**Kick-off: salon styling chair**

Hairdressers need a chair that brings each client to working height while the stylist's hands are busy. Our salon range has no such chair. The stylist stands behind it, raises and lowers the seated client by foot, and turns or locks the seat.

**Use**
- Clients up to 140 kg.
- Seat top no higher than 560 mm at its lowest, with at least 130 mm of lift.
- If lifting takes repeated pushes, no more than 15 for the full travel.
- No foot action above 300 N with a 100 kg client, up or down.
- Seat turns all the way round and locks against a 15 N m twist.
- Each arm takes 650 N downward, from a client getting up. The back takes a 500 N push.
- A 140 kg client pushing that hard must not tip the chair, at any height or seat direction.

**Place**
- Free-standing on a level tiled floor, with no mains cable.
- Floor footprint within 560 mm square. Width over the arms within 660 mm.
- No more than 50 kg, so that two people can carry it upstairs.
- Water, hair clippings, hair colour and disinfectant every day.
- Ten years of service, about 200,000 foot pushes.

**Look**
- Boxy black upholstery on a stand that looks like polished gold.

**Business**
- 1,500 chairs a year, at a works cost of about £340.
- We have a joinery and upholstery shop, CNC machining, laser cutting, press brakes and presses, welding, powder coating and electroplating. Regular suppliers cover sand and investment casting, plastic and rubber moulding, foam, springs, heat treatment, grinding, hydraulic seals, bearings, gas springs, electric drives and fasteners.

# The design

**What the client's weight asks for**

I design for 1,560 N on the seat, a little over the 140 kg asked, plus 230 N for the seat itself. The arms get 750 N each and the back 560 N. For a client who sits well back, the back push is the hard case. At full height it acts about 560 mm above the top guide of the lifting column. It points 17° downward, so it bends the column by 536 × 0.564 + 164 × 0.153 = 327 N m.

**Lifting a seated client by foot**

A gas spring is cheap, but it has one force. If it lifts 140 kg, it will not sink under a light client. An electric drive needs a mains cable or a battery to charge. A foot-pumped hydraulic ram lifts any client and holds on a shut valve, so I take that.

The ram is 22 mm across and the pump piston 17 mm, with a 20 mm stroke. Each push lifts 20 × (17/22)² = 11.9 mm. The ram rises about 153 mm before it spills, which takes 13 pushes. A 14 mm piston would give 8.1 mm a push and need 17 pushes even for 130 mm. A 22 mm piston would lift faster, but at (1,211 + 135)/4.89 = 275 N on the pedal before friction and over 310 N with it. The 17 mm piston needs (1,211 × 0.597 + 135)/4.89 = 175 N, where 135 N is the return spring and 4.89 the lever ratio at the end of the stroke. With seal friction I estimate up to 217 N.

Oil pressure at full load is 1,790 N / 380 mm² = 4.7 MPa, which ordinary seals and thin steel tube can hold.

**One column for ram, pump and oil**

Ram and piston stand side by side, their axes 37 mm apart, inside a 76.2 mm steel tube that is also the oil reservoir. A separate pump beside the column would need pipes and a second housing to finish in gold. An iron block closes the bottom and an iron head the top, and two M8 bolts pull them together against shoulders in the tube.

The ram is hard-chromed 42CrMo4. The back push stresses it to about 320 MPa. A guide ring at its foot and a bush in the head hold it upright. They are 224 mm apart when the seat is down, but only 71 mm at full lift. A longer column would improve that and raise the lowest seat.

At the top of the travel, a 1.2 mm port in the ram passes its seal and spills oil back to the reservoir. A snap ring retains the ram if someone lifts the seat.

**One pedal for up, down and lock**

The stylist stands behind, so the pedal reaches backward. Its pivot lies in front of the ram, so that pressing the pedal also presses the piston down. With the pivot between piston and foot, the same push would pull the piston up. A forked rocker passes the ram on both sides to reach the piston.

Past the 20 mm stroke the rocker meets a polyurethane buffer. Pressed nearly 3 mm further, a pin on the piston holds the delivery valve open, and oil returns through a 0.6 mm orifice. The buffer separates a full pumping stroke from lowering, at a cost of roughly 70 N more at the pedal.

Lifting the pedal drives a 5° wedge on the rocker against a split collar round the ram. The wedge holds itself until the pedal is pressed. A separate brake lever would be one more thing to find by foot.

The pedal is a hardened 9.5 mm rod bent into a U, with its ends in cross holes in the pivot shaft. Lowering sets its length. With a 100 kg client the piston asks for up to 1,061 N with friction, and the buffer for 2.8 × 115 = 322 N by the time the orifice is fully open. The lever ratio there is 4.81, which gives 1,383/4.81 = 288 N at the foot. Legs 70 mm shorter would have a ratio of 3.90 and need 355 N, and a softer buffer would let pumping run into lowering. The longer legs cost about 20 mm more foot travel a push.

Each leg sees about 400 MPa per push. A 500 N stamp brings it to about 920 MPa, so the rod is tempered to a yield point of at least 1,000 MPa.

**Standing still on tiles**

The largest five-arm star in a 560 mm square has 298 mm arms. With feet 24 mm in from the tips, its tipping line is 274 × cos 36° = 222 mm from the centre. A 556 mm square plate with feet at 508 mm pitch gives 254 mm and stays low under the stylist's toes. I choose the plate.

The back push tips hardest with the seat turned to face backward. The client and the chair resist with 1,373 × 0.291 + 459 × 0.254 = 516 N m, against 500 × cos 17° × 0.838 = 401 N m from the push.

The front edge of the seat sets the size of the base. A heavy client's whole weight there lies 68 mm outside the feet, and the chair stands by 1,373 × 0.068 = 93 N m against 459 × 0.254 = 117 N m. A 508 mm base with its feet at 460 mm pitch would tip, by 1,373 × 0.092 = 126 N m against 430 × 0.23 = 99 N m.

The £340 target decides how the base becomes gold. Polishing and plating a thick plate is slow, so a black-painted 6.35 mm steel plate carries the load and a pressed 0.61 mm stainless skin carries the finish.

**Seat, arms and back as separate pads**

One upholstered shell would need a large mould. Separate wooden cores suit 1,500 a year and can be re-covered singly. The seat is an 18 mm plywood deck on pine rails. The arms are pine and beech frames with 6 mm plywood sides, with beech rails for the bolts that carry the arm. The back is a pine frame between 9 mm plywood boards.

A folded steel plate under the deck carries a socket with a 1:10 taper, which the client's weight wedges onto the ram. A cross pin in a keyway stops it turning there.

The arms hang on cranked 4.76 mm steel flanges bolted under the deck. Through the outer bolt holes the stress is 750 × 101 / 1,065 = 71 MPa, and the steel yields at 355 MPa. Two bent brackets join the back to the rear of the arms.

The covers are 1 mm vinyl-coated fabric, because cloth would soak up colour and water.

**Making it at 1,500 a year**

- Head: sand-cast, with draft and machining stock. The block is machined from cast bar.
- Ram, piston and shaft: turned, with the sliding faces ground. Pump barrel and suction seat: turned.
- Rocker: investment cast. Its pin holes are reamed together with the shaft, so the two stay a matched pair.
- Seat plate, flanges and brackets: laser-cut and folded, with holes kept clear of the bends.
- Column's top cover: moulded in ABS, with draft and an even 2 mm wall, then plated.
- Timber and plywood: sawn and routed. Foam is moulded or die-cut, and covers are sewn.
- Bought: seals, guide ring, bush, thrust washer, valve balls, feet, strainer, T-nuts and screws.

**Order of assembly**

1. Fit valves, barrel, piston, pressure tube and ram to the block. Lower the reservoir tube and head over them and tighten the tie bolts.
2. Fill and bleed. Fit rocker, shaft and brake, set the brake bolt, then fit the top cover and cross pin.
3. Join plate, skin and feet, and screw them under the pump. Spring the pedal into the shaft and lock it.
4. Build and cover the pads. Bolt the seat plate, flanges, arms and back together.
5. Lower the chair onto the ram.

**Check against the brief**

- Client of 140 kg: the pump is sized for 159 kg. Strength of the whole chair is to be tested. The base plate averages about 120 MPa across its width in the worst lean, and more near the pump, where the peak must be worked out against the steel's 355 MPa.
- Lowest seat: met, 508 mm. Lift: met, 153 mm. Pushes: met, 13.
- Foot force of 300 N: raising is met on paper, estimated at up to 217 N, to be tested. Lowering isn't shown. It is estimated at up to 288 N by the sum above, a thin margin, to be tested with the orifice fully open. A buffer a fifth stiffer would need 301 N, so its rate needs an upper limit on the drawing, or the pedal needs longer legs.
- Full turn: met. With the seat down, the bolt heads under the arms pass 338 mm above the floor, over the pedal and the column's 308 mm cover. Lock of 15 N m: estimated at 25 N m for a 120 N lift at a friction of 0.1, to be tested.
- Arms: the flanges hold by the sum above; the rest of the load path is to be tested. Back: to be tested.
- Tipping: met on paper, 516 against 401 N m, to be tested. An arm pushed down at its front end, in the worst seat direction, tips by 650 × 0.132 = 86 N m against 117 N m. With a heavy client's whole weight on the very front edge the chair stands too, by 117 against 93 N m, but in every seat direction the ram is then bent by 1,373 × 0.303 = 416 N m, more than by the back push. That is about 400 MPa, so the ram must be ordered quenched and tempered, which gives 42CrMo4 of this size a yield point of 750 MPa.
- Footprint: met, 556 mm. The pedal at rest reaches 37 mm past the base, some 200 mm above the floor. Width: met, 600 mm. No mains cable: met.
- Mass: estimated at 47 kg, to be weighed.
- Resistance to water, colour and disinfectant, and the gold finish: to be tested. Hair clippings can follow the ram through the 0.5 mm gap in the cover, and the head has no wiper above its bush, so one must be added.
- Life of 200,000 pushes: to be tested. The pedal holes in the pivot shaft have the thinnest margin, an estimated 300,000 pushes with 100 kg clients. First samples should be cycled there.
- Volume: the processes suit 1,500 a year. Cost: not costed, to be summed against the £340 before release.

The 460 mm between the arms is tight for the largest clients. A wider seat would fit the width limit, but it would lengthen the flanges' lever and the stylist's reach.

design.py (build123d, millimetres) builds the pieces and their assembly, and ends with product, the parts list, where each made piece names the folder of its shop programs. Its other words: bodies: what moves as one, the first standing still; joins: how the copies of a body hold; joints: a tree, each at 0 in the pose drawn; holds_by: the pair that keeps a setting, or hand, or load; stops: copies that meet at the end of a range; followers: pushed along until they touch; springs: their two ends; cables: drawn only; order: each copy with the way it comes from, and how far; show: about six seconds of the product at work; flexes: a piece that bends as the hinge; bends: pressed aside as the other moves; carries: the load of its use; yearly: how many are made in a year; spec: the ratings, loads, sizes and flows of such a product; tolerances: datums, sizes and fits that matter, by piece. Part 1 of 2:

FILE: design.py
"""Salon styling chair on a foot-pumped hydraulic column."""
from collections import namedtuple
from math import asin, cos, degrees, hypot, pi, radians, sin, sqrt, tan

from build123d import *


# ISO metric threads, with the diameter and width of their reliefs
Thread = namedtuple("Thread", "d pitch relief_d relief_w")
M6, M10, M24 = Thread(6, 1, 4.6, 1.5), Thread(10, 1, 8.6, 2), Thread(24, 1.5, 22, 3)
M6_CORE, M6_CLEAR, M6_SINK, M8_CORE = 5, 6.6, 13.5, 6.8

# Loads in newtons
RATED, SEAT_WEIGHT, FOOT_FORCE, ARM_FORCE, BACK_FORCE = 1560, 230, 500, 750, 560

# Base
BASE, BASE_CORNER, PLATE_T, PLATE_INSET = 556, 25, 6.35, 2.5
SKIN_T, SKIN_SKIRT, SKIN_BEND = 0.61, 6.9, 1.8
FOOT_D, FOOT_H, FOOT_PITCH = 45, 8, 508
BASE_SCREW_CIRCLE, BASE_SCREW_DEPTH = 56, 15  # six M6 screws
BASE_TOP = FOOT_H + PLATE_T + SKIN_T

# Column; heights count from the top of the base
TUBE_D, TUBE_WALL, TUBE_GAP, TUBE_TOP = 76.2, 3.175, 0.5, 214
TUBE_BORE, SPIGOT_D, MOUTH_D, MOUTH_L = 73.2, 73.1, 74.8, 3  # with a 15 degree lead-in for the O-rings
GROOVE_W, GLAND = 2.65, 1.6  # housings that squeeze metric O-rings of 2 mm cord by a fifth
RAM_D, RAM_Y, RAISED = 22, -19, 97
RAM_L, STROKE, PLAY = 348, 160, 0.05
TAPER, TAPER_L = 1 / 10, 32
CROSS_PIN_D, CROSS_PIN_L, CROSS_PIN_DOWN, CROSS_PIN_TIP = 5, 22, 8, 13  # sideways near the taper's tip, where the ram hardly bends
SPILL_D, SPILL_Z, FOOT_HOLE_D = 1.2, 40, 10  # overflow drillings in the ram; the port is polished round outside and deburred through the foot
GUIDE_D, GUIDE_ROOT_D, GUIDE_W, GUIDE_Z = 25, 20, 9.7, 3  # ISO 10766 housing of the guide ring at the ram's foot
BUSH_D, BUSH_L = 25, 15  # seat of the ISO 3547 bush that guides the ram at the top of the head
THRUST_D, THRUST_BORE, THRUST_T = 26, 14, 1.5  # ISO 6525 washer on which the lowered ram turns
RING_WIRE = 2  # groove for the DIN 7993 A22 ring that keeps the ram in
CYLINDER_D, CYLINDER_WALL, CYLINDER_SOCKET_D, CYLINDER_FLOAT = 28.575, 1.9, 28.7, 0.5
TIE_X, TIE_DEPTH, TIE_HOLE_D, FILL_AT, FILL_DEPTH = 27, 27, 8.5, (-19, 19), 18

# Bottom block and head
BLOCK_H, BLOCK_GROOVE_Z, RAM_FLOOR, SOCKET_GROOVE_IN = 70, 6, 27, 5
PASSAGE_D, DELIVERY_Z, SUCTION_Z, SUCTION_X = 5, 19, 39, 21.5
PLUG_X, PLUG_Y, PLUG_BALL_D, PLUG_TAP_END = -16, -23, 6, 2.7
BARREL_TAP, BARREL_RECESS, BARREL_SOCKET, LEAD_IN = 29.5, 34, 42, 0.8
HEAD_Z, HEAD_DISC, HEAD_H, HEAD_GROOVE_Z, HEAD_SOCKET = 199, 26, 69, 9.5, 12
BOSS_W, BOSS_REAR_W, BOSS_WAIST_Y, BOSS_REAR_Y, BOSS_CORNER, BOSS_R, CAST_DRAFT = 38.1, 33, -22, 7, 10, 13, 1.5
RAM_BORE, RAM_SEAL_Z, ROD_SEAL_Z, ROD_BORE = 22.25, 47, 5, 10.2
GLAND_D, GLAND_W, GLAND_Z = 29.5, 3.2, 21  # ISO 7425-2 housing of the PTFE-faced seal that the overflow port passes
OVERFLOW_D, OVERFLOW_Z, OVERFLOW_H = 27, 27, 10
DRAIN_D, DRAIN_R, DRAIN_TURN, DRAIN_LEAN, DRAIN_L = 4, 29.5, 55, 23, 41
RAM_LOW = RAM_FLOOR + THRUST_T
RING_Z = HEAD_Z + HEAD_SOCKET - RAM_LOW - STROKE - RING_WIRE / 2

# Pump and valves; the reservoir is filled half full of VG 32 mineral oil with the ram right up
PUMP_Y, PISTON_D, ROD_D, PISTON_L, COLLAR_D, COLLAR_T = 18, 17, 10, 188, 28, 4
PUMP_STROKE, FULL_STROKE, PISTON_PLAY = 20, 24, 0.03
RELIEF_Z, RELIEF_H, RELIEF_D, RELIEF_HOLE_D, RELIEF_HOLE_X, RELIEF_PORT_D = 26, 4, 15, 3, 5, 2
TIP_D, TIP_L, TIP_IN, CENTRE_L = 3, 30, 7.5, 2
BARREL_D, BARREL_H, BARREL_FLOOR, BARREL_THREAD_L = 28, 40, 20, 27
NOSE_D, NOSE_L, NOSE_GROOVE_Z, PORT_D, SUMP_D, SUMP_L = 20, 41, -39, 4, 14, 1.5
BLEED_D, BLEED_Z, SPANNER_HOLE_D, SPANNER_HOLE_L = 0.6, 7.5, 4, 2.5
BALL_D, POCKET_D, POCKET_L, SPRING_SEAT_D, SPRING_SEAT_L = 7, 9, 13, 6.5, 17
INLET_AF, INLET_HEX_H, INLET_L, INLET_SPIGOT_D, INLET_SPIGOT_H = 11.112, 5, 20, 8, 5
RETURN_SPRING_D, RETURN_WIRE, VALVE_SPRING_D, VALVE_WIRE = 26, 2.5, 6, 0.5
BUFFER_D, BUFFER_WALL, BUFFER_SEAT_D, BUFFER_SEAT, BUFFER_RATE = 18, 3.5, 17.5, 3, 115  # the mean rate under the rocker's toe, in N/mm
PISTON_Z = BLOCK_H - BARREL_FLOOR + FULL_STROKE
COLLAR_Z = HEAD_Z - COLLAR_T - PISTON_Z
RETURN_SPRING_L = HEAD_Z - COLLAR_T - BLOCK_H - BARREL_H
BALL_SINK, PLUG_SINK = (sqrt(d**2 - PASSAGE_D**2) / 2 for d in (BALL_D, PLUG_BALL_D))
VALVE_SPRING_L = SPRING_SEAT_L - 2 * BALL_SINK
BALL_LIFT = BARREL_FLOOR + TIP_L - TIP_IN - NOSE_L + BALL_D / 2 - BALL_SINK
BUFFER_L = PISTON_Z + PISTON_L - PUMP_STROKE - HEAD_Z - HEAD_DISC + BUFFER_SEAT

# Pedal, rocker and brake
PIVOT_Y, PIVOT_Z, SHAFT_D, SHAFT_L, SHAFT_END_R = -46, 255, 17, 132, 3
PIVOT_BORE, JOURNAL_L = 19, 64
BAR_D, BAR_HOLE_D = 9.525, 9.7
PEDAL_X, PEDAL_TAIL, PEDAL_KNEE, PEDAL_LEG, PEDAL_RISE, PEDAL_DROP, PEDAL_BEND = 55, 7, 46, 316, 13, 25, 20
TREAD_D, TREAD_LEG, TREAD_SLIT = 15, 56, 5
DIMPLE_D, DIMPLE_L, POINT_D = 6.2, 1.4, 4.8  # for the points of the pedal's M6 set screws
FORK_GAP, FORK_W, FORK_L, FORK_R, FORK_CORNER = BOSS_W + 0.2, 56, 60, 5, 12
HUB_D, HUB_L, ROCKER_PIN_D, ROCKER_PIN_L = 27, 12, 6, 26
ROCKER_REACH, TOE_R, CHEEK_TOP, CHEEK_END, CHEEK_FILLET = 66, 6, 4, -3, 3
RAMP_ANGLE, RAMP_X, RAMP_L = 5, 19.7, 20  # the brake's wedge, inside the right cheek
BRAKE_D, BRAKE_T, BRAKE_SLIT, BRAKE_FILLET, BRAKE_CORNER = 30, 14, 4, 3.5, 4
JAW_X, PAD_Y, JAW_Y, BRAKE_SCREW_AT, BRAKE_BOLT_Y = (-19, 11), 15, 25, (-9, 17), 19  # from the ram's axis
CAM_AF, CAM_H, CAM_TIP_D, CAM_RIM_D, CAM_SHANK = 11.112, 4, 3, 11, 13
# A lift of 120 N on the pedal wedges in 0.58, for 3 kN on the jaws and 25 N m on the ram; CAM_SQUEEZE allows a little more
CAM_GAP, CAM_SQUEEZE = 0.05, 0.6
SHOULDER_D, SHOULDER_L, SHOULDER_SUNK, SHOULDER_TAP = 8, 25, 10.7, 24  # ISO 7379 shoulder screw with an M6 end
POINT_X = PEDAL_X + BAR_D / 2 - DIMPLE_L - 0.3 * (DIMPLE_D - POINT_D)
HUB_X, RAMP_SLOPE = (FORK_GAP + HUB_L) / 2, tan(radians(RAMP_ANGLE))
JAW_ROOT = (BRAKE_D + RAM_D) / 4
JAW_SWING = degrees(CAM_SQUEEZE / (JAW_ROOT + BRAKE_BOLT_Y))
ROCKER_RISE = PISTON_Z + PISTON_L + TOE_R - PIVOT_Z
REST = degrees(asin(ROCKER_RISE / ROCKER_REACH))
PEDAL_PUMP, PEDAL_DOWN = (degrees(asin((ROCKER_RISE - s) / ROCKER_REACH)) - REST for s in (PUMP_STROKE, FULL_STROKE))
CAM_AT = Vector(0, RAM_Y + BRAKE_BOLT_Y - PIVOT_Y, HEAD_Z + HEAD_H + BRAKE_T / 2 - PIVOT_Z).rotate(Axis.X, -REST)  # as the resting rocker sees it
CAM_X = RAMP_X * hypot(1, RAMP_SLOPE) + (CAM_AT.Z - CAM_TIP_D / 2) * RAMP_SLOPE - CAM_GAP - CAM_H
PEDAL_UP = degrees(asin(CAM_AT.Z / CAM_AT.length) - asin((CAM_AT.Z - (CAM_GAP + CAM_SQUEEZE) / RAMP_SLOPE) / CAM_AT.length))
LIFT_A_STROKE = PUMP_STROKE * (PISTON_D / RAM_D) ** 2

# Top cover
COVER_D, COVER_H, COVER_WALL, COVER_EDGE, COVER_DRAFT, COVER_HOLE_D = 77.8, 79, 2, 3, 1, 23
HOOD_W, HOOD_Y, HOOD_H, HOOD_R, SLOT_W = 72, -63, 59, 17, SHAFT_D + 1

# Upholstery. Radii: front bottom, rear bottom, rear top, front top.
# Sag curves the front and the top as seen from the side; crown swells them between the seams; the top falls to the rear.
Pad = namedtuple("Pad", "width depth height radii sag crown fall")
SEAT = Pad(460, 494, 144, (10, 10, 30, 30), (0, 7), (4, 6), 20)
ARM = Pad(70, 450, 340, (0, 0, 20, 20), (0, 5), (2, 2), 0)
BACK = Pad(444, 68, 318, (22, 10, 25, 25), (6, 0), (6, 7), 0)
VINYL, ROLL, LAP, TUCK, STITCH_IN = 1, 9, 20, 35, 5
STAPLE_W, STAPLE_L, STAPLE_WIRE, STAPLE_ROW = 12.8, 14, 0.6, (-110, 110)
INSET = 2 * VINYL
SEAT_Y, ARM_Y, ARM_DROP, BACK_Y, BACK_RISE, BACK_LEAN = -75, -48, 9, 105, 179, 17
ARM_X = (SEAT.width + ARM.width) / 2

# Wooden cores
TIMBER, TIMBER_W, NUT_HOLE_D = 22, 40, 10
SCREW_HOLE_D, SCREW_HEAD_D, PILOT_D, PILOT_L = 3.8, 7.2, 2.4, 30
DECK_W, DECK_L, DECK_T, DECK_SCREWS, CLOTH_T = SEAT.width - 2 * ROLL, 464, 18, (-150, 0, 150), 0.5
ARM_CORE_L, ARM_CORE_H, ARM_PANEL_T = 434, 314, 6
BACK_FRAME_T, BACK_RAIL_H, BACK_CORE_TOP, BACK_BOARD_T, BACK_BOARD_Z = 30, 36, 293, 9, 11
ARM_CORE_Y = ARM.depth / 2 - INSET - ARM_CORE_L / 2
BACK_CORE_Y = BACK.depth / 2 - INSET - BACK_BOARD_T - BACK_FRAME_T / 2
BACK_FOAM_Y = BACK_CORE_Y - BACK_FRAME_T / 2 - BACK_BOARD_T
BACK_RAIL_Z = (INSET + BACK_RAIL_H / 2, BACK_CORE_TOP - BACK_RAIL_H / 2)
STILE_X = BACK.width / 2 - VINYL
REAR_BOLT_Z, SIDE_BOLT_Z, FLANGE_BOLT_Y = (220, 280), (52, 120), (-120, 120)

# Steelwork of the seat
SHEET_T, SHEET_BEND, FLANGE_T, FLANGE_BEND, SHEET_CORNER, BOLT_HOLE_D = 3.42, 6.5, 4.76, 9, 8, 9
SEAT_PLATE_W, SEAT_PLATE_L, SEAT_PLATE_LIP, PLATE_BOLTS = 210, 240, 25, (150, 190)
SADDLE_W, SADDLE_L, SADDLE_H, SADDLE_HOLE_D = 80, 220, 28, 36.4
SOCKET_D, SOCKET_L, SOCKET_GAP, KEYWAY_W, KEYWAY_TO, WEDGE = 36, 48, 4, CROSS_PIN_D + 0.2, CROSS_PIN_TIP + 0.5, 0.04
FLANGE_L, FLANGE_X, FLANGE_BOLT_X = 300, (110, 194, 285), (124, 164)
BRACKET_Z, BRACKET_REACH, BRACKET_TOE = (204, 318), (68, 40), 283

# Places of the main groups
RAM_Z = RAM_LOW + RAISED
SEAT_PLATE_Z = BASE_TOP + RAM_Z + RAM_L + SOCKET_GAP
DECK_Z = SEAT_PLATE_Z + SHEET_T + CLOTH_T
SEAT_Z = DECK_Z - TIMBER_W - INSET
ARM_Z = SEAT_Z - ARM_DROP
FLANGE_Y, FLANGE_RISE = ARM_Y + ARM_CORE_Y, DECK_Z - CLOTH_T - ARM_Z - VINYL
AT_PUMP = Pos(0, 0, BASE_TOP)
AT_HEAD = AT_PUMP * Pos(0, 0, HEAD_Z)
AT_BRAKE = AT_HEAD * Pos(0, RAM_Y, HEAD_H)
AT_PIVOT = AT_PUMP * Pos(0, PIVOT_Y, PIVOT_Z) * Rot(REST, 0, 0)
AT_PINS = [Pos(side * HUB_X, 0) * Rot(-REST, 0, 0) for side in (-1, 1)]  # plumb at rest, so that an anvil passes the column to the hubs
AT_PEDAL = AT_PIVOT * Rot(PEDAL_RISE - REST, 0, 0)
AT_RAM = AT_PUMP * Pos(0, RAM_Y, RAM_Z)
AT_SEAT, AT_DECK = Pos(0, SEAT_Y, SEAT_Z), Pos(0, SEAT_Y, DECK_Z)
AT_ARMS = [Pos(side * ARM_X, ARM_Y, ARM_Z) for side in (-1, 1)]
AT_BACK = Pos(0, BACK_Y, SEAT_Z + BACK_RISE) * Rot(-BACK_LEAN, 0, 0)
AT_BRACKETS = Pos(0, ARM_Y + ARM.depth / 2, ARM_Z)
AT_TREAD = Pos(0, PEDAL_KNEE, 0) * Rot(-PEDAL_DROP, 0, 0) * Pos(0, PEDAL_LEG, 0)

# Hole patterns and bent sections (centre lines)
SIDES = (-1, 1)
BASE_SCREWS = [(BASE_SCREW_CIRCLE / 2 * cos(radians(a)), BASE_SCREW_CIRCLE / 2 * sin(radians(a))) for a in range(0, 360, 60)]
TIE_BOLTS = [(side * TIE_X, 0) for side in SIDES]
VALVES = [(0, PUMP_Y, BLOCK_H - NOSE_L), (SUCTION_X, PUMP_Y, BLOCK_H - INLET_L)]  # delivery and suction seats
PLUG_SEATS = [Plane((0, PLUG_Y, DELIVERY_Z), z_dir=(0, -1, 0)), Plane((PLUG_X, PUMP_Y, SUCTION_Z), z_dir=(-1, 0, 0))]
DRAIN = Pos(0, RAM_Y) * Rot(0, 0, DRAIN_TURN) * Pos(DRAIN_R, 0, -1) * Rot(0, -DRAIN_LEAN, 0)
PLATE_HOLES = [(i * PLATE_BOLTS[0] / 2, j * PLATE_BOLTS[1] / 2) for i in SIDES for j in SIDES]
DECK_BOLTS = [(x, y + RAM_Y - SEAT_Y) for x, y in PLATE_HOLES]
DECK_BOLTS += [(side * x, y + FLANGE_Y - SEAT_Y) for side in SIDES for x in FLANGE_BOLT_X for y in FLANGE_BOLT_Y]
DECK_SCREW_HOLES = [(side * (DECK_W - TIMBER) / 2, s) for side in SIDES for s in DECK_SCREWS]
DECK_SCREW_HOLES += [(s, side * (DECK_L - TIMBER) / 2) for side in SIDES for s in DECK_SCREWS]
BRACKET_HOLES = [(AT_BRACKETS.inverse() * AT_BACK * Pos(0, BACK_CORE_Y, z)).position for z in SIDE_BOLT_Z]
PEDAL_SIDE = [(-PEDAL_TAIL, 0), (PEDAL_KNEE, 0), (AT_TREAD.position.Y, AT_TREAD.position.Z)]
PEDAL_LINE = [(side * PEDAL_X, y, z) for side in SIDES for y, z in PEDAL_SIDE[::-side]]
MID = SHEET_T / 2
SEAT_PLATE_LINE = [(-SEAT_PLATE_W / 2, -SEAT_PLATE_LIP), (-SEAT_PLATE_W / 2, MID), (SEAT_PLATE_W / 2, MID), (SEAT_PLATE_W / 2, -SEAT_PLATE_LIP)]
SADDLE_LINE = [(-SADDLE_W / 2, 0), (-SADDLE_W / 2, -SADDLE_H), (SADDLE_W / 2, -SADDLE_H), (SADDLE_W / 2, 0)]
FLANGE_LINE = [(x, FLANGE_RISE - FLANGE_T / 2) for x in FLANGE_X[:2]] + [(x, -FLANGE_T / 2) for x in FLANGE_X[1:]]
BRACKET_LINE = [(BACK.width / 2 + MID, -BRACKET_REACH[0]), (BACK.width / 2 + MID, MID), (BRACKET_TOE, MID)]

# Timbers lie along x, outer face on z = 0; holes are places along x
Timber = namedtuple("Timber", "start end width thick nuts screws pilots end_pilots", defaults=((), (), (), False))
SEAT_SIDE_RAIL = Timber(-DECK_L / 2, DECK_L / 2, TIMBER, TIMBER_W, pilots=DECK_SCREWS)
SEAT_END_RAIL = Timber(TIMBER - DECK_W / 2, DECK_W / 2 - TIMBER, TIMBER, TIMBER_W, pilots=DECK_SCREWS)
ARM_RAIL = Timber(TIMBER - ARM_CORE_L / 2, ARM_CORE_L / 2 - TIMBER, TIMBER_W, TIMBER, FLANGE_BOLT_Y, end_pilots=True)
ARM_POST = Timber(INSET, INSET + ARM_CORE_H, TIMBER_W, TIMBER, REAR_BOLT_Z, (INSET + TIMBER / 2, INSET + ARM_CORE_H - TIMBER / 2))
BACK_RAIL = Timber(TIMBER - STILE_X, STILE_X - TIMBER, BACK_FRAME_T, BACK_RAIL_H, end_pilots=True)
BACK_STILE = Timber(ROLL, BACK_CORE_TOP, BACK_FRAME_T, TIMBER, SIDE_BOLT_Z, BACK_RAIL_Z)

UP = (Align.CENTER, Align.CENTER, Align.MIN)
DOWN = (Align.CENTER, Align.CENTER, Align.MAX)
CUT = Mode.SUBTRACT


def turned(points):
    """A solid of revolution about z from (diameter, z) corners."""
    with BuildPart() as p:
        with BuildSketch(Plane.XZ):
            Polygon(*[(d / 2, z) for d, z in points], align=None)
        revolve(axis=Axis.Z)
    return p.part


def ring(outside, inside, height, z=0):
    return turned([(inside, z), (outside, z), (outside, z + height), (inside, z + height)])


def drilled(at, along, d, depth):
    """The room of a drilled hole, with its 118 degree point."""
    return Plane(at, z_dir=along).location * turned([(0, 0), (d, 0), (d, depth), (0, depth + 0.3 * d)])


def threaded_end(t, length):
    """A shank below z = 0, with its chamfer and its relief under the shoulder."""
    return turned([(0, -length), (t.relief_d, -length), (t.d, (t.d - t.relief_d) / 2 - length), (t.d, -t.relief_w),
                   (t.relief_d, -t.relief_w), (t.relief_d, 0), (0, 0)])


def bent_bar(points, radius):
    with BuildPart() as p:
        with BuildLine() as path:
            FilletPolyline(points, radius=radius)
        with BuildSketch(Plane(points[0], z_dir=Vector(points[1]) - Vector(points[0]))):
            Circle(BAR_D / 2)
        sweep(path=path.wire())
    return p.part


def bent_section(points, t=SHEET_T, bend=SHEET_BEND):
    with BuildSketch() as s:
        with BuildLine():
            FilletPolyline(points, radius=bend + t / 2)
        trace(line_width=t)
    return s.sketch


# ---------------------------------------------------------------- base

def make_base_plate():
    with BuildPart() as p:
        with BuildSketch():
            RectangleRounded(BASE - 2 * PLATE_INSET, BASE - 2 * PLATE_INSET, BASE_CORNER - PLATE_INSET)
        extrude(amount=PLATE_T)
        with Locations(Rot(180, 0, 0)), Locations(*BASE_SCREWS):
            CounterSinkHole(M6_CLEAR / 2, M6_SINK / 2, counter_sink_angle=90)  # ISO 10642 M6
    return p.part


def skin_form(inset):
    with BuildPart() as p:
        with BuildSketch(Plane.XY.offset(-SKIN_SKIRT)):
            RectangleRounded(BASE - 2 * inset, BASE - 2 * inset, BASE_CORNER - inset)
        extrude(amount=SKIN_SKIRT - inset)
        fillet(p.edges().group_by(Axis.Z)[-1], SKIN_BEND + SKIN_T - inset)
    return p.part


def make_base_skin():
    with BuildPart() as p:
        add(skin_form(0))
        add(skin_form(SKIN_T), mode=CUT)
        with Locations(*BASE_SCREWS):
            Hole(M6_CLEAR / 2)
    return p.part

# ---------------------------------------------------------------- pump

def make_bottom_block():
    with BuildPart() as p:
        Cylinder(SPIGOT_D / 2, BLOCK_H, align=UP)
        chamfer(p.edges().filter_by(GeomType.CIRCLE), 0.5)
        add(ring(TUBE_BORE, TUBE_BORE - 2 * GLAND, GROOVE_W, BLOCK_GROOVE_Z), mode=CUT)
        with Locations((0, RAM_Y, BLOCK_H)):
            Hole(CYLINDER_SOCKET_D / 2, BLOCK_H - RAM_FLOOR)
            add(ring(CYLINDER_D + 2 * GLAND, 0, GROOVE_W, -SOCKET_GROOVE_IN - GROOVE_W), mode=CUT)
        with Locations((0, PUMP_Y, BLOCK_H)):
            CounterBoreHole((M24.d - M24.pitch) / 2, M24.d / 2, BARREL_TAP, BARREL_RECESS)
        with Locations((0, PUMP_Y, BLOCK_H - BARREL_RECESS)):
            CounterSinkHole(NOSE_D / 2, NOSE_D / 2 + LEAD_IN, BARREL_SOCKET - BARREL_RECESS, 90)
        with Locations((SUCTION_X, PUMP_Y, BLOCK_H)):
            Hole(M10.d / 2, INLET_L + 2)
        for x, y, seat in VALVES:
            with Locations((x, y, BLOCK_H)):
                CounterBoreHole(SPRING_SEAT_D / 2, POCKET_D / 2, BLOCK_H - seat + POCKET_L, BLOCK_H - seat + SPRING_SEAT_L)
        for x, y in TIE_BOLTS:
            add([drilled((x, y, BLOCK_H), (0, 0, -1), M8_CORE, TIE_DEPTH + 4), Pos(x, y) * ring(8, 0, TIE_DEPTH, BLOCK_H - TIE_DEPTH)], mode=CUT)
        for x, y in BASE_SCREWS:
            add([drilled((x, y, 0), (0, 0, 1), M6_CORE, BASE_SCREW_DEPTH + 3), Pos(x, y) * ring(6, 0, BASE_SCREW_DEPTH)], mode=CUT)
        # Oil ways: delivery valve to ram, suction valve to barrel; in each mouth an M8 plug forces a ball onto its edge
        add(drilled((0, RAM_Y, RAM_FLOOR), (0, 0, -1), PASSAGE_D, RAM_FLOOR - DELIVERY_Z + 3), mode=CUT)
        add(drilled((0, -SPIGOT_D / 2, DELIVERY_Z), (0, 1, 0), PASSAGE_D, SPIGOT_D / 2 + PUMP_Y), mode=CUT)
        add(drilled((-SPIGOT_D / 2, PUMP_Y, SUCTION_Z), (1, 0, 0), PASSAGE_D, SPIGOT_D / 2 + SUCTION_X), mode=CUT)
        mouth = turned([(0, 0), (PASSAGE_D, 0), (M8_CORE, 0.3 * (M8_CORE - PASSAGE_D)), (M8_CORE, PLUG_TAP_END), (8, PLUG_TAP_END),
                        (8, SPIGOT_D / 2), (0, SPIGOT_D / 2)])
        add([seat.location * mouth for seat in PLUG_SEATS], mode=CUT)
    return p.part


def boss_plan():
    """The head's boss from above: widest at the pivot, where it locates the rocker."""
    half = [(BOSS_W / 2, PIVOT_Y - BOSS_R - 2), (BOSS_W / 2, BOSS_WAIST_Y), (BOSS_REAR_W / 2, BOSS_REAR_Y)]
    with BuildSketch() as s:
        Polygon(*half, *[(-x, y) for x, y in reversed(half)], align=None)
        fillet(s.vertices().group_by(Axis.Y)[-1], BOSS_CORNER)
    return s.sketch


def boss_front():
    """All that lies behind the boss's cast front, which is drafted and rounded about the pivot."""
    slope = tan(radians(CAST_DRAFT))
    foot = PIVOT_Y - BOSS_R - (PIVOT_Z - HEAD_Z - HEAD_DISC) * slope
    top = HEAD_H + 2
    with BuildPart() as p:
        with BuildSketch(Plane.YZ) as s:
            Polygon((foot, HEAD_DISC), (PUMP_Y, HEAD_DISC), (PUMP_Y, top), (foot + (top - HEAD_DISC) * slope, top), align=None)
            fillet(s.vertices().group_by(Axis.Y)[-1].sort_by(Axis.X)[0], BOSS_R + 1)
        extrude(amount=BOSS_W, both=True)
    return p.part


def make_head():
    with BuildPart() as p:
        with BuildSketch(Plane.XY.offset(HEAD_DISC)):
            add(boss_plan())
        extrude(amount=HEAD_H - HEAD_DISC)
        add(boss_front(), mode=Mode.INTERSECT)
        add(turned([(0, 0), (SPIGOT_D - 1, 0), (SPIGOT_D, 0.5), (SPIGOT_D, HEAD_DISC), (0, HEAD_DISC)]))
        add(ring(TUBE_BORE, TUBE_BORE - 2 * GLAND, GROOVE_W, HEAD_GROOVE_Z), mode=CUT)
        with Locations((0, RAM_Y)):
            Hole(RAM_BORE / 2)
            Hole(CYLINDER_SOCKET_D / 2, HEAD_SOCKET)
            add(ring(CYLINDER_D + 2 * GLAND, 0, GROOVE_W, SOCKET_GROOVE_IN - GROOVE_W), mode=CUT)
            add(ring(GLAND_D, 0, GLAND_W, GLAND_Z), mode=CUT)
            add(ring(OVERFLOW_D, 0, OVERFLOW_H, OVERFLOW_Z), mode=CUT)
            add(ring(RAM_D + 2 * GLAND, 0, GROOVE_W, RAM_SEAL_Z), mode=CUT)
            add(ring(BUSH_D, 0, BUSH_L, HEAD_H - BUSH_L), mode=CUT)
        add(DRAIN * drilled((0, 0, 0), (0, 0, 1), DRAIN_D, DRAIN_L), mode=CUT)
        with Locations((0, PUMP_Y)):
            Hole(ROD_BORE / 2)
            add(ring(ROD_D + 2 * GLAND, 0, GROOVE_W, ROD_SEAL_Z), mode=CUT)
        with Locations(*TIE_BOLTS):
            Hole(TIE_HOLE_D / 2)
        with Locations((0, PUMP_Y, HEAD_DISC)):
            Hole(BUFFER_SEAT_D / 2, BUFFER_SEAT)
        with Locations((*FILL_AT, HEAD_DISC)):
            CounterBoreHole(M8_CORE / 2, 4, FILL_DEPTH)  # M8
        with Locations(Pos(0, RAM_Y, HEAD_H) * Pos(*BRAKE_SCREW_AT)):
            CounterBoreHole(M6.d / 2, SHOULDER_D / 2, SHOULDER_SUNK, SHOULDER_TAP)
            add(drilled((0, 0, 0), (0, 0, -1), M6_CORE, SHOULDER_TAP + 3), mode=CUT)
        with Locations(Pos(0, PIVOT_Y, PIVOT_Z - HEAD_Z) * Rot(0, 90, 0)):
            Hole(PIVOT_BORE / 2)
    return p.part


def make_reservoir_tube():
    with BuildPart() as p:
        add(ring(TUBE_D, TUBE_BORE, TUBE_TOP - TUBE_GAP, TUBE_GAP))
        for end, way in ((TUBE_GAP, 1), (TUBE_TOP, -1)):
            add(turned([(0, end), (MOUTH_D, end), (TUBE_BORE, end + way * MOUTH_L), (0, end + way * MOUTH_L)]), mode=CUT)
        add(ring(TUBE_D, TUBE_D - 2 * TUBE_WALL, HEAD_Z - BLOCK_H, BLOCK_H))
    return p.part


def make_pressure_tube():
    with BuildPart() as p:
        add(ring(CYLINDER_D, GUIDE_D, HEAD_Z + HEAD_SOCKET - RAM_LOW - CYLINDER_FLOAT))
        chamfer(p.edges().filter_by(GeomType.CIRCLE).group_by(Edge.radius)[-1], LEAD_IN)
    return p.part


def make_ram():
    d = RAM_D - PLAY
    with BuildPart() as p:
        add(turned([(0, 0), (d - 2, 0), (d, 1), (d, RAM_L - TAPER_L), (d - TAPER * TAPER_L, RAM_L), (0, RAM_L)]))
        add(ring(RAM_D, GUIDE_ROOT_D, GUIDE_W, GUIDE_Z), mode=CUT)
        with Locations((0, 0, RING_Z)):
            Torus(RAM_D / 2, RING_WIRE / 2, mode=CUT)
        add(drilled((0, 0, 0), (0, 0, 1), FOOT_HOLE_D, SPILL_Z + 2), mode=CUT)
        add(drilled((RAM_D / 2, 0, SPILL_Z), (-1, 0, 0), SPILL_D, RAM_D / 2), mode=CUT)
        with Locations(Pos(0, 0, RAM_L - CROSS_PIN_DOWN) * Rot(0, 90, 0)):
            Hole(CROSS_PIN_D / 2)
    return p.part


def make_barrel():
    nose = NOSE_D - PLAY
    with BuildPart() as p:
        add(turned([(0, -NOSE_L), (nose - 1, -NOSE_L), (nose, 0.5 - NOSE_L), (nose, 0), (BARREL_D, 0), (BARREL_D, BARREL_H), (0, BARREL_H)]))
        add(threaded_end(M24, BARREL_THREAD_L))
        add(ring(NOSE_D, NOSE_D - 2 * GLAND, GROOVE_W, NOSE_GROOVE_Z), mode=CUT)
        with Locations((0, 0, BARREL_H)):
            CounterBoreHole(PASSAGE_D / 2, PISTON_D / 2, BARREL_H + BARREL_FLOOR)
            Hole(SUMP_D / 2, BARREL_H + BARREL_FLOOR + SUMP_L)  # keeps the oil way open under the bottomed piston
        with Locations(Pos(0, 0, SUCTION_Z - BLOCK_H) * Rot(0, 90, 0)):
            Hole(PORT_D / 2)
        # The hole for a hook spanner has the lowering orifice in its floor
        add(drilled((0, BARREL_D / 2, BLEED_Z), (0, -1, 0), SPANNER_HOLE_D, SPANNER_HOLE_L), mode=CUT)
        add(drilled((0, BARREL_D / 2, BLEED_Z), (0, -1, 0), BLEED_D, BARREL_D / 2), mode=CUT)
    return p.part


def make_piston():
    d, rod = PISTON_D - PISTON_PLAY, ROD_D - PLAY
    with BuildPart() as p:
        add(turned([(0, 0), (d - 2, 0), (d, 1), (d, COLLAR_Z), (COLLAR_D, COLLAR_Z), (COLLAR_D, COLLAR_Z + COLLAR_T),
                    (rod, COLLAR_Z + COLLAR_T), (rod, PISTON_L - 1), (rod - 2, PISTON_L), (0, PISTON_L)]))
        add(turned([(0, PISTON_L - CENTRE_L), (1.15 * CENTRE_L, PISTON_L), (0, PISTON_L)]), mode=CUT)  # 60 degree centre hole
        add(drilled((0, 0, 0), (0, 0, 1), TIP_D, TIP_IN), mode=CUT)
        # Past the pumping stroke this relief joins the barrel to the lowering orifice
        add(ring(PISTON_D, RELIEF_D, RELIEF_H, RELIEF_Z), mode=CUT)
        add(drilled((RELIEF_HOLE_X, 0, 0), (0, 0, 1), RELIEF_HOLE_D, RELIEF_Z + RELIEF_H), mode=CUT)
        add(drilled((RELIEF_D / 2, 0, RELIEF_Z + RELIEF_H / 2), (-1, 0, 0), RELIEF_PORT_D, RELIEF_D / 2 - RELIEF_HOLE_X), mode=CUT)
    return p.part


def make_suction_seat():
    with BuildPart() as p:
        with BuildSketch():
            RegularPolygon(INLET_AF / 2, 6, major_radius=False)
        extrude(amount=INLET_HEX_H)
        add(ring(INLET_SPIGOT_D, 0, INLET_SPIGOT_H, INLET_HEX_H))  # knurled to grip the strainer, drawn plain
        add(threaded_end(M10, INLET_L))
        Hole(PASSAGE_D / 2)
    return p.part


def make_return_spring():
    return ring(RETURN_SPRING_D, RETURN_SPRING_D - 2 * RETURN_WIRE, RETURN_SPRING_L)


def make_valve_spring():
    return ring(VALVE_SPRING_D, VALVE_SPRING_D - 2 * VALVE_WIRE, VALVE_SPRING_L)


def make_release_buffer():
    """A spring of 90 Shore A polyurethane that the rocker meets where pumping ends, and must press in before lowering begins."""
    return ring(BUFFER_D, BUFFER_D - 2 * BUFFER_WALL, BUFFER_L)


def cover_form(inset):
    with BuildPart() as hood:
        with BuildSketch():
            Rectangle(HOOD_W - 2 * inset, -HOOD_Y - inset, align=(Align.CENTER, Align.MAX))
        extrude(amount=HOOD_H - inset, taper=COVER_DRAFT)
        fillet(hood.edges().group_by(Axis.Z)[-1].sort_by(Axis.Y)[0], HOOD_R - inset)
        fillet([e for e in hood.edges() if abs(e.center().X) > 1 and e.center().Z > 1 and e.center().Y < -5], COVER_EDGE - inset)
    with BuildPart() as p:
        radius, height = COVER_D / 2 - inset, COVER_H - inset
        Cone(radius, radius - height * tan(radians(COVER_DRAFT)), height, align=UP)
        fillet(p.edges().sort_by(Axis.Z)[-1], COVER_EDGE - inset)
        add(hood.part)
    return p.part


def make_top_cover():
    with BuildPart() as p:
        add(cover_form(0))
        add(cover_form(COVER_WALL), mode=CUT)
        with BuildSketch(Plane.YZ) as slot:
            with Locations((PIVOT_Y, 0)):
                Trapezoid(SLOT_W + 2, PIVOT_Z - TUBE_TOP + SLOT_W / 2, 89, align=(Align.CENTER, Align.MIN))
            fillet(slot.vertices().group_by(Axis.Y)[-1], SLOT_W / 2)
        extrude(amount=HOOD_W, both=True, mode=CUT)
        with Locations((0, RAM_Y, COVER_H)):
            Hole(COVER_HOLE_D / 2)
    return p.part


# ---------------------------------------------------------------- pedal and brake

def make_pivot_shaft():
    half = [(PIVOT_BORE - PLAY, JOURNAL_L / 2), (SHAFT_D, JOURNAL_L / 2 + 1), (SHAFT_D, SHAFT_L / 2), (0, SHAFT_L / 2)]
    with BuildPart() as p:
        add(turned([(d, -z) for d, z in reversed(half)] + half), rotation=(0, 90, 0))
        ends = p.edges().filter_by(GeomType.CIRCLE).sort_by(Axis.X)
        fillet([ends.first, ends.last], SHAFT_END_R)
        for side in SIDES:
            with Locations(Pos(side * PEDAL_X, 0) * Rot(90 + PEDAL_RISE - REST, 0, 0)):
                Hole(BAR_HOLE_D / 2)
            with Locations(Pos(side * SHAFT_L / 2, 0, 0) * Rot(0, side * 90, 0)):
                Hole(3, SHAFT_L / 2 - PEDAL_X)  # M6
        with Locations(*AT_PINS):
            Hole(ROCKER_PIN_D / 2)
    return p.part


def make_pedal():
    """An open loop, whose legs are sprung by hand to the pitch of the shaft's holes."""
    with BuildPart() as p:
        add(bent_bar(PEDAL_LINE, PEDAL_BEND))
        add([drilled((side * (PEDAL_X + BAR_D / 2), 0, 0), (-side, 0, 0), DIMPLE_D, DIMPLE_L) for side in SIDES], mode=CUT)
    return p.part


def tread_form(hollow):
    with BuildPart() as p:
        with BuildLine() as path:
            FilletPolyline((-PEDAL_X, -TREAD_LEG), (-PEDAL_X, 0), (PEDAL_X, 0), (PEDAL_X, -TREAD_LEG), radius=PEDAL_BEND)
        with BuildSketch(Plane.XZ.offset(TREAD_LEG)), Locations((-PEDAL_X, 0)):
            Circle(TREAD_D / 2)
            if hollow:
                Circle(BAR_D / 2, mode=CUT)
                Rectangle(TREAD_SLIT, TREAD_D, align=(Align.CENTER, Align.MAX), mode=CUT)  # slit underneath
        sweep(path=path.wire())
    return p.part


def make_tread():
    return tread_form(hollow=True)


def fork_plan(stock=0):
    """The room between the rocker's cheeks, open past the hubs."""
    with BuildSketch() as s, Locations((0, FORK_L - stock)):
        RectangleRounded(FORK_GAP - 2 * stock, FORK_L + HUB_D, FORK_R - stock, align=(Align.CENTER, Align.MAX))
    return s.sketch


def ramp_plan():
    with BuildSketch() as s, Locations((RAMP_X, FORK_L)):
        RectangleRounded(3 * FORK_R, RAMP_L, FORK_R, align=Align.MAX)
    return s.sketch


def rocker_casting(stock=0):
    with BuildPart() as p:
        with BuildSketch(Plane.YZ) as side:
            Polygon((0, 1 - HUB_D / 2), (ROCKER_REACH, CHEEK_END), (ROCKER_REACH, TOE_R), (0, CHEEK_TOP), align=None)
            Circle(HUB_D / 2)
            with Locations((ROCKER_REACH, 0)):
                Circle(TOE_R)
            fillet([v for v in side.vertices() if 1 < v.X < ROCKER_REACH - 1 and abs(v.Y) > 1], CHEEK_FILLET)
        extrude(amount=FORK_W, both=True)
        with BuildSketch(), Locations((0, ROCKER_REACH + TOE_R + 1)):
            RectangleRounded(FORK_W, 2 * ROCKER_REACH, FORK_CORNER, align=(Align.CENTER, Align.MAX))
        extrude(amount=HUB_D, both=True, mode=Mode.INTERSECT)
        Cylinder(HUB_D / 2, FORK_GAP + 2 * HUB_L, rotation=(0, 90, 0))
        extrude(fork_plan(stock), HUB_D, both=True, mode=CUT)
    return p.part


def make_rocker():
    """A fork: pressed, its toe drives the piston; lifted, its cheeks wedge the brake collar's jaws together."""
    with BuildPart() as p:
        add(rocker_casting())
        extrude(Rot(0, RAMP_ANGLE, 0) * ramp_plan(), HUB_D, both=True, mode=CUT)
        with Locations(Rot(0, 90, 0)):
            Hole(PIVOT_BORE / 2)
        with Locations(*AT_PINS):
            Hole(ROCKER_PIN_D / 2)
    return p.part


def brake_plan():
    left, right = JAW_X
    with BuildSketch() as s:
        Polygon((0, 0), (right, 0), (right, JAW_Y), (left, JAW_Y), (left, PAD_Y), (-right, 0), align=None)
        Circle(BRAKE_D / 2)
        fillet([v for v in s.vertices() if 1 < v.Y < PAD_Y - 1], BRAKE_FILLET)
        fillet(s.vertices().sort_by_distance((left, JAW_Y, 0))[0], BRAKE_CORNER)
    return s.sketch


def make_brake_collar():
    """It floats on a shoulder screw in the head. One jaw has a pad for the rocker's flat cheek, the other the bolt for its wedge."""
    with BuildPart() as p:
        extrude(brake_plan(), BRAKE_T)
        Hole(RAM_D / 2)
        Box(BRAKE_SLIT, JAW_Y, BRAKE_T, align=(Align.CENTER, Align.MIN, Align.MIN), mode=CUT)
        with Locations(BRAKE_SCREW_AT):
            Hole(SHOULDER_D / 2 + PLAY)
        with Locations(Pos(0, BRAKE_BOLT_Y, BRAKE_T / 2) * Rot(0, 90, 0)):
            Cylinder(3, BRAKE_D, align=UP, mode=CUT)  # M6
    return p.part


def cam_face():
    """The brake bolt's head: a cone that lies along the rocker's wedge however it is turned, and a lead-in."""
    rim = CAM_H - (CAM_RIM_D - CAM_TIP_D) / 2 * RAMP_SLOPE
    return [(0, CAM_H), (CAM_TIP_D, CAM_H), (CAM_RIM_D, rim), (CAM_RIM_D + 3, rim - 0.9)]


def make_brake_bolt():
    with BuildPart() as p:
        with BuildSketch():
            RegularPolygon(CAM_AF / 2, 6, major_radius=False)
        extrude(amount=CAM_H + 1)
        add(turned([*cam_face(), (2 * CAM_AF, 0), (0, 0)]), mode=Mode.INTERSECT)
        add(threaded_end(M6, CAM_SHANK))
    return p.part


# ---------------------------------------------------------------- steelwork of the seat

def make_seat_plate():
    with BuildPart() as p:
        extrude(Plane.XZ * bent_section(SEAT_PLATE_LINE), SEAT_PLATE_L / 2, both=True)
        with Locations(*PLATE_HOLES):
            Hole(BOLT_HOLE_D / 2)
    return p.part

def make_saddle():
    with BuildPart() as p:
        extrude(Plane.XZ * bent_section(SADDLE_LINE), SADDLE_L / 2, both=True)
        Hole(SADDLE_HOLE_D / 2)
    return p.part


def socket_bore(depth):
    return RAM_D - PLAY - WEDGE - TAPER * (TAPER_L + SOCKET_GAP - depth)


def make_socket():
    with BuildPart() as p:
        add(turned([(socket_bore(SOCKET_L), -SOCKET_L), (SOCKET_D - 2, -SOCKET_L), (SOCKET_D, 1 - SOCKET_L), (SOCKET_D, 0), (socket_bore(0), 0)]))
        Box(KEYWAY_TO, KEYWAY_W, SOCKET_L, align=(Align.MIN, Align.CENTER, Align.MAX), mode=CUT)  # for the ram's cross pin
    return p.part


def make_side_flange():
    with BuildPart() as p:
        extrude(Plane.XZ * bent_section(FLANGE_LINE, FLANGE_T, FLANGE_BEND), FLANGE_L / 2, both=True)
        fillet(p.edges().filter_by(Axis.Z).group_by(Axis.X)[-1], SHEET_CORNER)
        with Locations(*[(x, y) for x in (*FLANGE_BOLT_X, ARM_X) for y in FLANGE_BOLT_Y]):
            Hole(BOLT_HOLE_D / 2)
    return p.part


def make_right_bracket():
    low, high = BRACKET_Z
    with BuildPart() as p:
        extrude(Pos(0, 0, low) * bent_section(BRACKET_LINE), high - low, dir=(0, 0, 1))
        fillet(p.edges().filter_by(Axis.Y).group_by(Axis.X)[-1], SHEET_CORNER)
        with BuildSketch(Plane.YZ):
            Polygon((-BRACKET_REACH[0], low), (-BRACKET_REACH[1], high), (-BRACKET_REACH[0], high), align=None)
            with Locations(*[(at.Y, at.Z) for at in BRACKET_HOLES]):
                Circle(BOLT_HOLE_D / 2)
        extrude(amount=BRACKET_TOE, mode=CUT)
        with Locations(*[Pos(ARM_X, 0, z) * Rot(90, 0, 0) for z in REAR_BOLT_Z]):
            Hole(BOLT_HOLE_D / 2)
    return p.part


def make_left_bracket():
    return mirror(make_right_bracket(), Plane.YZ)


# ---------------------------------------------------------------- wooden cores

def timber(t):
    with BuildPart() as p:
        with Locations(((t.start + t.end) / 2, 0)):
            Box(t.end - t.start, t.width, t.thick, align=DOWN)
        for x in t.nuts:
            with Locations((x, 0)):
                Hole(NUT_HOLE_D / 2)
        for x in t.screws:
            with Locations((x, 0)):
                CounterSinkHole(SCREW_HOLE_D / 2, SCREW_HEAD_D / 2, counter_sink_angle=90)
        for x in t.pilots:
            add(drilled((x, 0, 0), (0, 0, -1), PILOT_D, PILOT_L), mode=CUT)
        if t.end_pilots:
            add([drilled((x, 0, -t.thick / 2), (way, 0, 0), PILOT_D, PILOT_L) for x, way in ((t.start, 1), (t.end, -1))], mode=CUT)
    return p.part


def make_seat_side_rail():
    return timber(SEAT_SIDE_RAIL)


def make_seat_end_rail():
    return timber(SEAT_END_RAIL)


def make_arm_rail():
    return timber(ARM_RAIL)


def make_arm_post():
    return timber(ARM_POST)


def make_back_rail():
    return timber(BACK_RAIL)


def make_back_stile():
    return timber(BACK_STILE)


def make_seat_deck():
    with BuildPart() as p:
        Box(DECK_W, DECK_L, DECK_T, align=UP)
        with Locations(*DECK_BOLTS):
            Hole(NUT_HOLE_D / 2)
        with Locations((0, 0, DECK_T)), Locations(*DECK_SCREW_HOLES):
            CounterSinkHole(SCREW_HOLE_D / 2, SCREW_HEAD_D / 2, counter_sink_angle=90)
    return p.part


def make_arm_panel():
    with BuildPart() as p:
        Box(ARM_CORE_H, ARM_CORE_L, ARM_PANEL_T, align=UP)
    return p.part


def make_back_board():
    with BuildPart() as p:
        Box(BACK.width - 2 * ROLL, BACK_CORE_TOP - BACK_BOARD_Z, BACK_BOARD_T, align=UP)
    return p.part


# ---------------------------------------------------------------- upholstery

def pad_outline(pad, inset, x, crown=0):
    """A pad's section at x, inset from the cover's face, with that share of its crown."""
    front, top = inset - pad.depth / 2 - crown * pad.crown[0], pad.height - inset + crown * pad.crown[1]
    corners = [(front, inset), (pad.depth / 2 - inset, inset), (pad.depth / 2 - inset, top - pad.fall), (front, top)]
    with BuildSketch(Plane.YZ.offset(x)) as s:
        with BuildLine():
            Polyline(corners[:3])
            for ends, sag in zip(((corners[0], corners[3]), (corners[3], corners[2])), pad.sag):
                SagittaArc(*ends, sag) if sag else Line(*ends)
        make_face()
        for corner, radius in zip(corners, pad.radii):
            if radius:
                fillet(s.vertices().sort_by_distance((*corner, 0))[0], radius - inset)
    return s.sketch.face()


def pad_middle(pad, inset):
    """The crowned part between the two seams."""
    with BuildPart() as p:
        loft([pad_outline(pad, inset, k * (pad.width / 2 - ROLL), 1 - k * k) for k in (-1, 0, 1)])
    return p.part


def pad_end(pad, inset):
    """The rounded side, with the seam allowance that lies under the band."""
    with BuildPart() as p:
        extrude(pad_outline(pad, VINYL + inset, pad.width / 2 - ROLL - LAP), LAP + ROLL - inset, dir=(1, 0, 0))
        fillet(p.faces().sort_by(Axis.X)[-1].edges(), ROLL - VINYL - inset)
    return p.part


def pad_filling(pad):
    with BuildPart() as p:
        add(pad_middle(pad, VINYL))
        Box(pad.width - 2 * (ROLL + LAP), 2 * pad.depth, 3 * pad.height, mode=Mode.INTERSECT)
        end = pad_end(pad, VINYL)
        add([end, end.mirror(Plane.YZ)])
    return p.part


def band_opening(pad):
    """The room between the band's two ends, which are turned under and stapled."""
    y, length = (BACK_CORE_Y, 4) if pad is BACK else (0, pad.depth - 2 * TUCK)
    with BuildPart() as p, Locations((0, y, INSET)):
        Box(pad.width - 2 * ROLL, length, TUCK, align=DOWN)
    return p.part


def cover_band(pad):
    with BuildPart() as p:
        add(pad_middle(pad, 0))
        add([pad_middle(pad, VINYL), band_opening(pad)], mode=CUT)
    return p.part


def cover_side(pad):
    with BuildPart() as p:
        add(pad_end(pad, 0))
        add(pad_end(pad, VINYL), mode=CUT)
    return p.part


def make_seat_cover():
    return cover_band(SEAT)


def make_seat_right_cover():
    return cover_side(SEAT)


def make_seat_left_cover():
    return mirror(make_seat_right_cover(), Plane.YZ)


def make_arm_cover():
    with BuildPart() as p:
        add(cover_band(ARM))
        with Locations(*[Pos(0, ARM.depth / 2, z) * Rot(90, 0, 0) for z in REAR_BOLT_Z]):
            Hole(NUT_HOLE_D / 2, INSET)
    return p.part


def make_arm_side_cover():
    return cover_side(ARM)


def make_back_cover():
    return cover_band(BACK)


def make_back_right_cover():
    with BuildPart() as p:
        add(cover_side(BACK))
        with Locations(*[Pos(0, BACK_CORE_Y, z) * Rot(0, 90, 0) for z in SIDE_BOLT_Z]):
            Hole(NUT_HOLE_D / 2, BACK.width)
    return p.part


def make_back_left_cover():
    return mirror(make_back_right_cover(), Plane.YZ)


def make_seat_foam():
    with BuildPart() as p:
        add(pad_filling(SEAT))
        Box(DECK_W, DECK_L, INSET + TIMBER_W + DECK_T, align=UP, mode=CUT)
        split(bisect_by=Plane.XY.offset(ROLL / 2))
    return p.part


def make_arm_foam():
    with BuildPart() as p:
        add(pad_filling(ARM))
        Box(ARM.width - 2 * ROLL, 2 * ARM.depth, 3 * ARM.height, mode=Mode.INTERSECT)
        with Locations((0, ARM_CORE_Y - ARM_CORE_L / 2)):
            Box(ARM.width, ARM.depth, INSET + ARM_CORE_H, align=(Align.CENTER, Align.MIN, Align.MIN), mode=CUT)
    return p.part


def make_arm_side_foam():
    with BuildPart() as p:
        extrude(pad_outline(ARM, ROLL, ARM.width / 2 - ROLL), ROLL - VINYL, dir=(1, 0, 0))
    return p.part


def make_back_foam():
    with BuildPart() as p:
        add(pad_filling(BACK))
        with Locations((0, BACK_FOAM_Y)):
            Box(BACK.width, BACK.depth, BACK_CORE_TOP, align=(Align.CENTER, Align.MIN, Align.MIN), mode=CUT)
    return p.part


def make_dust_cloth():
    with BuildPart() as p:
        with BuildSketch():
            RectangleRounded(DECK_W - 2 * TIMBER - 2, DECK_L - 2 * TIMBER - 2, 3)
            with Locations(*DECK_BOLTS):
                Circle(NUT_HOLE_D / 2, mode=CUT)
        extrude(amount=CLOTH_T)
    return p.part


# ---------------------------------------------------------------- bought parts

def screw(d, length, head, key=0):
    """A screw from its head's (diameter, z) corners, with a socket for that key."""
    with BuildPart() as p:
        add(turned([(0, -length), (d - 1.2, -length), (d, 0.6 - length), *head, (0, head[-1][1])]))
        if key:
            with BuildSketch(Plane.XY.offset(head[-1][1])):
                RegularPolygon(key / 2, 6, major_radius=False)
            extrude(amount=-0.65 * key, mode=CUT)
    return p.part


def cap_screw(d, length, head_d, key):
    return screw(d, length, [(d, 0), (head_d, 0), (head_d, d - 0.6), (head_d - 1.2, d)], key)


def hexagon(across, height, bore=0):
    with BuildPart() as p:
        with BuildSketch():
            RegularPolygon(across / 2, 6, major_radius=False)
            if bore:
                Circle(bore / 2, mode=CUT)
        extrude(amount=height)
    return p.part


def dowel(d, length):
    return turned([(0, 0), (0.8 * d, 0), (d, d / 10), (d, length - d / 10), (0.8 * d, length), (0, length)])


def grooved_pin(d, length):
    with BuildPart() as p:
        add(dowel(d, length))
        with BuildSketch(Plane.XY.offset(d / 5)), PolarLocations(d / 2 - 0.26, 3):
            Circle(0.3)  # three ridges, as the hole flattens them, without their grooves
        extrude(amount=length - 2 * d / 5)
    return p.part


def o_ring(bore):
    return Torus(bore / 2 + 1, 1)


def split_ring(section):
    return revolve(Plane.XZ * section, Axis.Z, 345)


def make_gland_seal():
    """A PTFE face on an O-ring, as one"""
    with BuildPart() as p:
        add(ring(RAM_D + 3.6, RAM_D - PLAY, GLAND_W - 0.2, 0.1))
        with Locations((0, 0, GLAND_W / 2)):
            Torus(GLAND_D / 2 - 1, 1.3)
    return p.part


def make_strainer():
    with BuildPart() as p:
        Cylinder(5, 20, align=UP)
        Cylinder(INLET_SPIGOT_D / 2 - 0.045, 19, align=UP, mode=CUT)
        with Locations(*[Pos(0, 0, z) * Rot(90, a, 0) for z in (9, 15) for a in (0, 90)]):
            Hole(2)  # the mesh
    return p.part


def make_staple():
    with BuildPart() as p:
        Box(STAPLE_W, 1.5 * STAPLE_WIRE, STAPLE_L, align=DOWN)
        with Locations((0, 0, -STAPLE_WIRE)):
            Box(STAPLE_W - 2 * STAPLE_WIRE, STAPLE_W, STAPLE_L, align=DOWN, mode=CUT)
    return p.part


def facing(at, x, z):
    return Plane(at, x_dir=x, z_dir=z).location


def copies(name, *numbers):
    return [f"{name}-{n}" for n in numbers]


def run(name, first, count):
    return copies(name, *range(first, first + count))


def put(what, way, travel):
    return {"put": [what] if isinstance(what, str) else what, "from": list(way), "travel": travel}


X, Y, Z = Vector(1, 0, 0), Vector(0, 1, 0), Vector(0, 0, 1)
TURNS, FLIP = (Rot(0, 0, 180), Rot(0, 0, 0)), Rot(180, 0, 0)
SEAT_SIDE_RAILS = [AT_DECK * Pos(side * (DECK_W - TIMBER) / 2, 0) * Rot(0, 0, 90) for side in SIDES]
SEAT_END_RAILS = [AT_DECK * Pos(0, side * (DECK_L - TIMBER) / 2) for side in SIDES]
ARM_RAILS = [arm * facing((0, ARM_CORE_Y, z), Y, side * Z) for arm in AT_ARMS for side, z in zip(SIDES, ARM_POST[:2])]
ARM_POSTS = [arm * facing((0, ARM_CORE_Y + side * ARM_CORE_L / 2, 0), Z, side * Y) for arm in AT_ARMS for side in SIDES]
ARM_PANELS = [arm * facing((side * TIMBER_W / 2, ARM_CORE_Y, INSET + ARM_CORE_H / 2), Z, side * X) for arm in AT_ARMS for side in SIDES]
STILES = [AT_BACK * facing((side * STILE_X, BACK_CORE_Y, 0), Z, side * X) for side in SIDES]
BACK_BOARDS = [AT_BACK * facing((0, BACK_CORE_Y + side * BACK_FRAME_T / 2, (BACK_CORE_TOP + BACK_BOARD_Z) / 2), X, side * Y) for side in SIDES]

# Bolted places: z points out of the wood's face, toward the bolt's head
DECK_FIXINGS = [AT_DECK * Pos(*at) * FLIP for at in DECK_BOLTS]
ARM_FIXINGS = [rail * Pos(x, 0) for rail in ARM_RAILS[::2] for x in ARM_RAIL.nuts]
BACK_FIXINGS = [stile * Pos(x, 0) for stile in STILES for x in SIDE_BOLT_Z]
REAR_FIXINGS = [post * Pos(x, 0) for post in ARM_POSTS[1::2] for x in REAR_BOLT_Z]
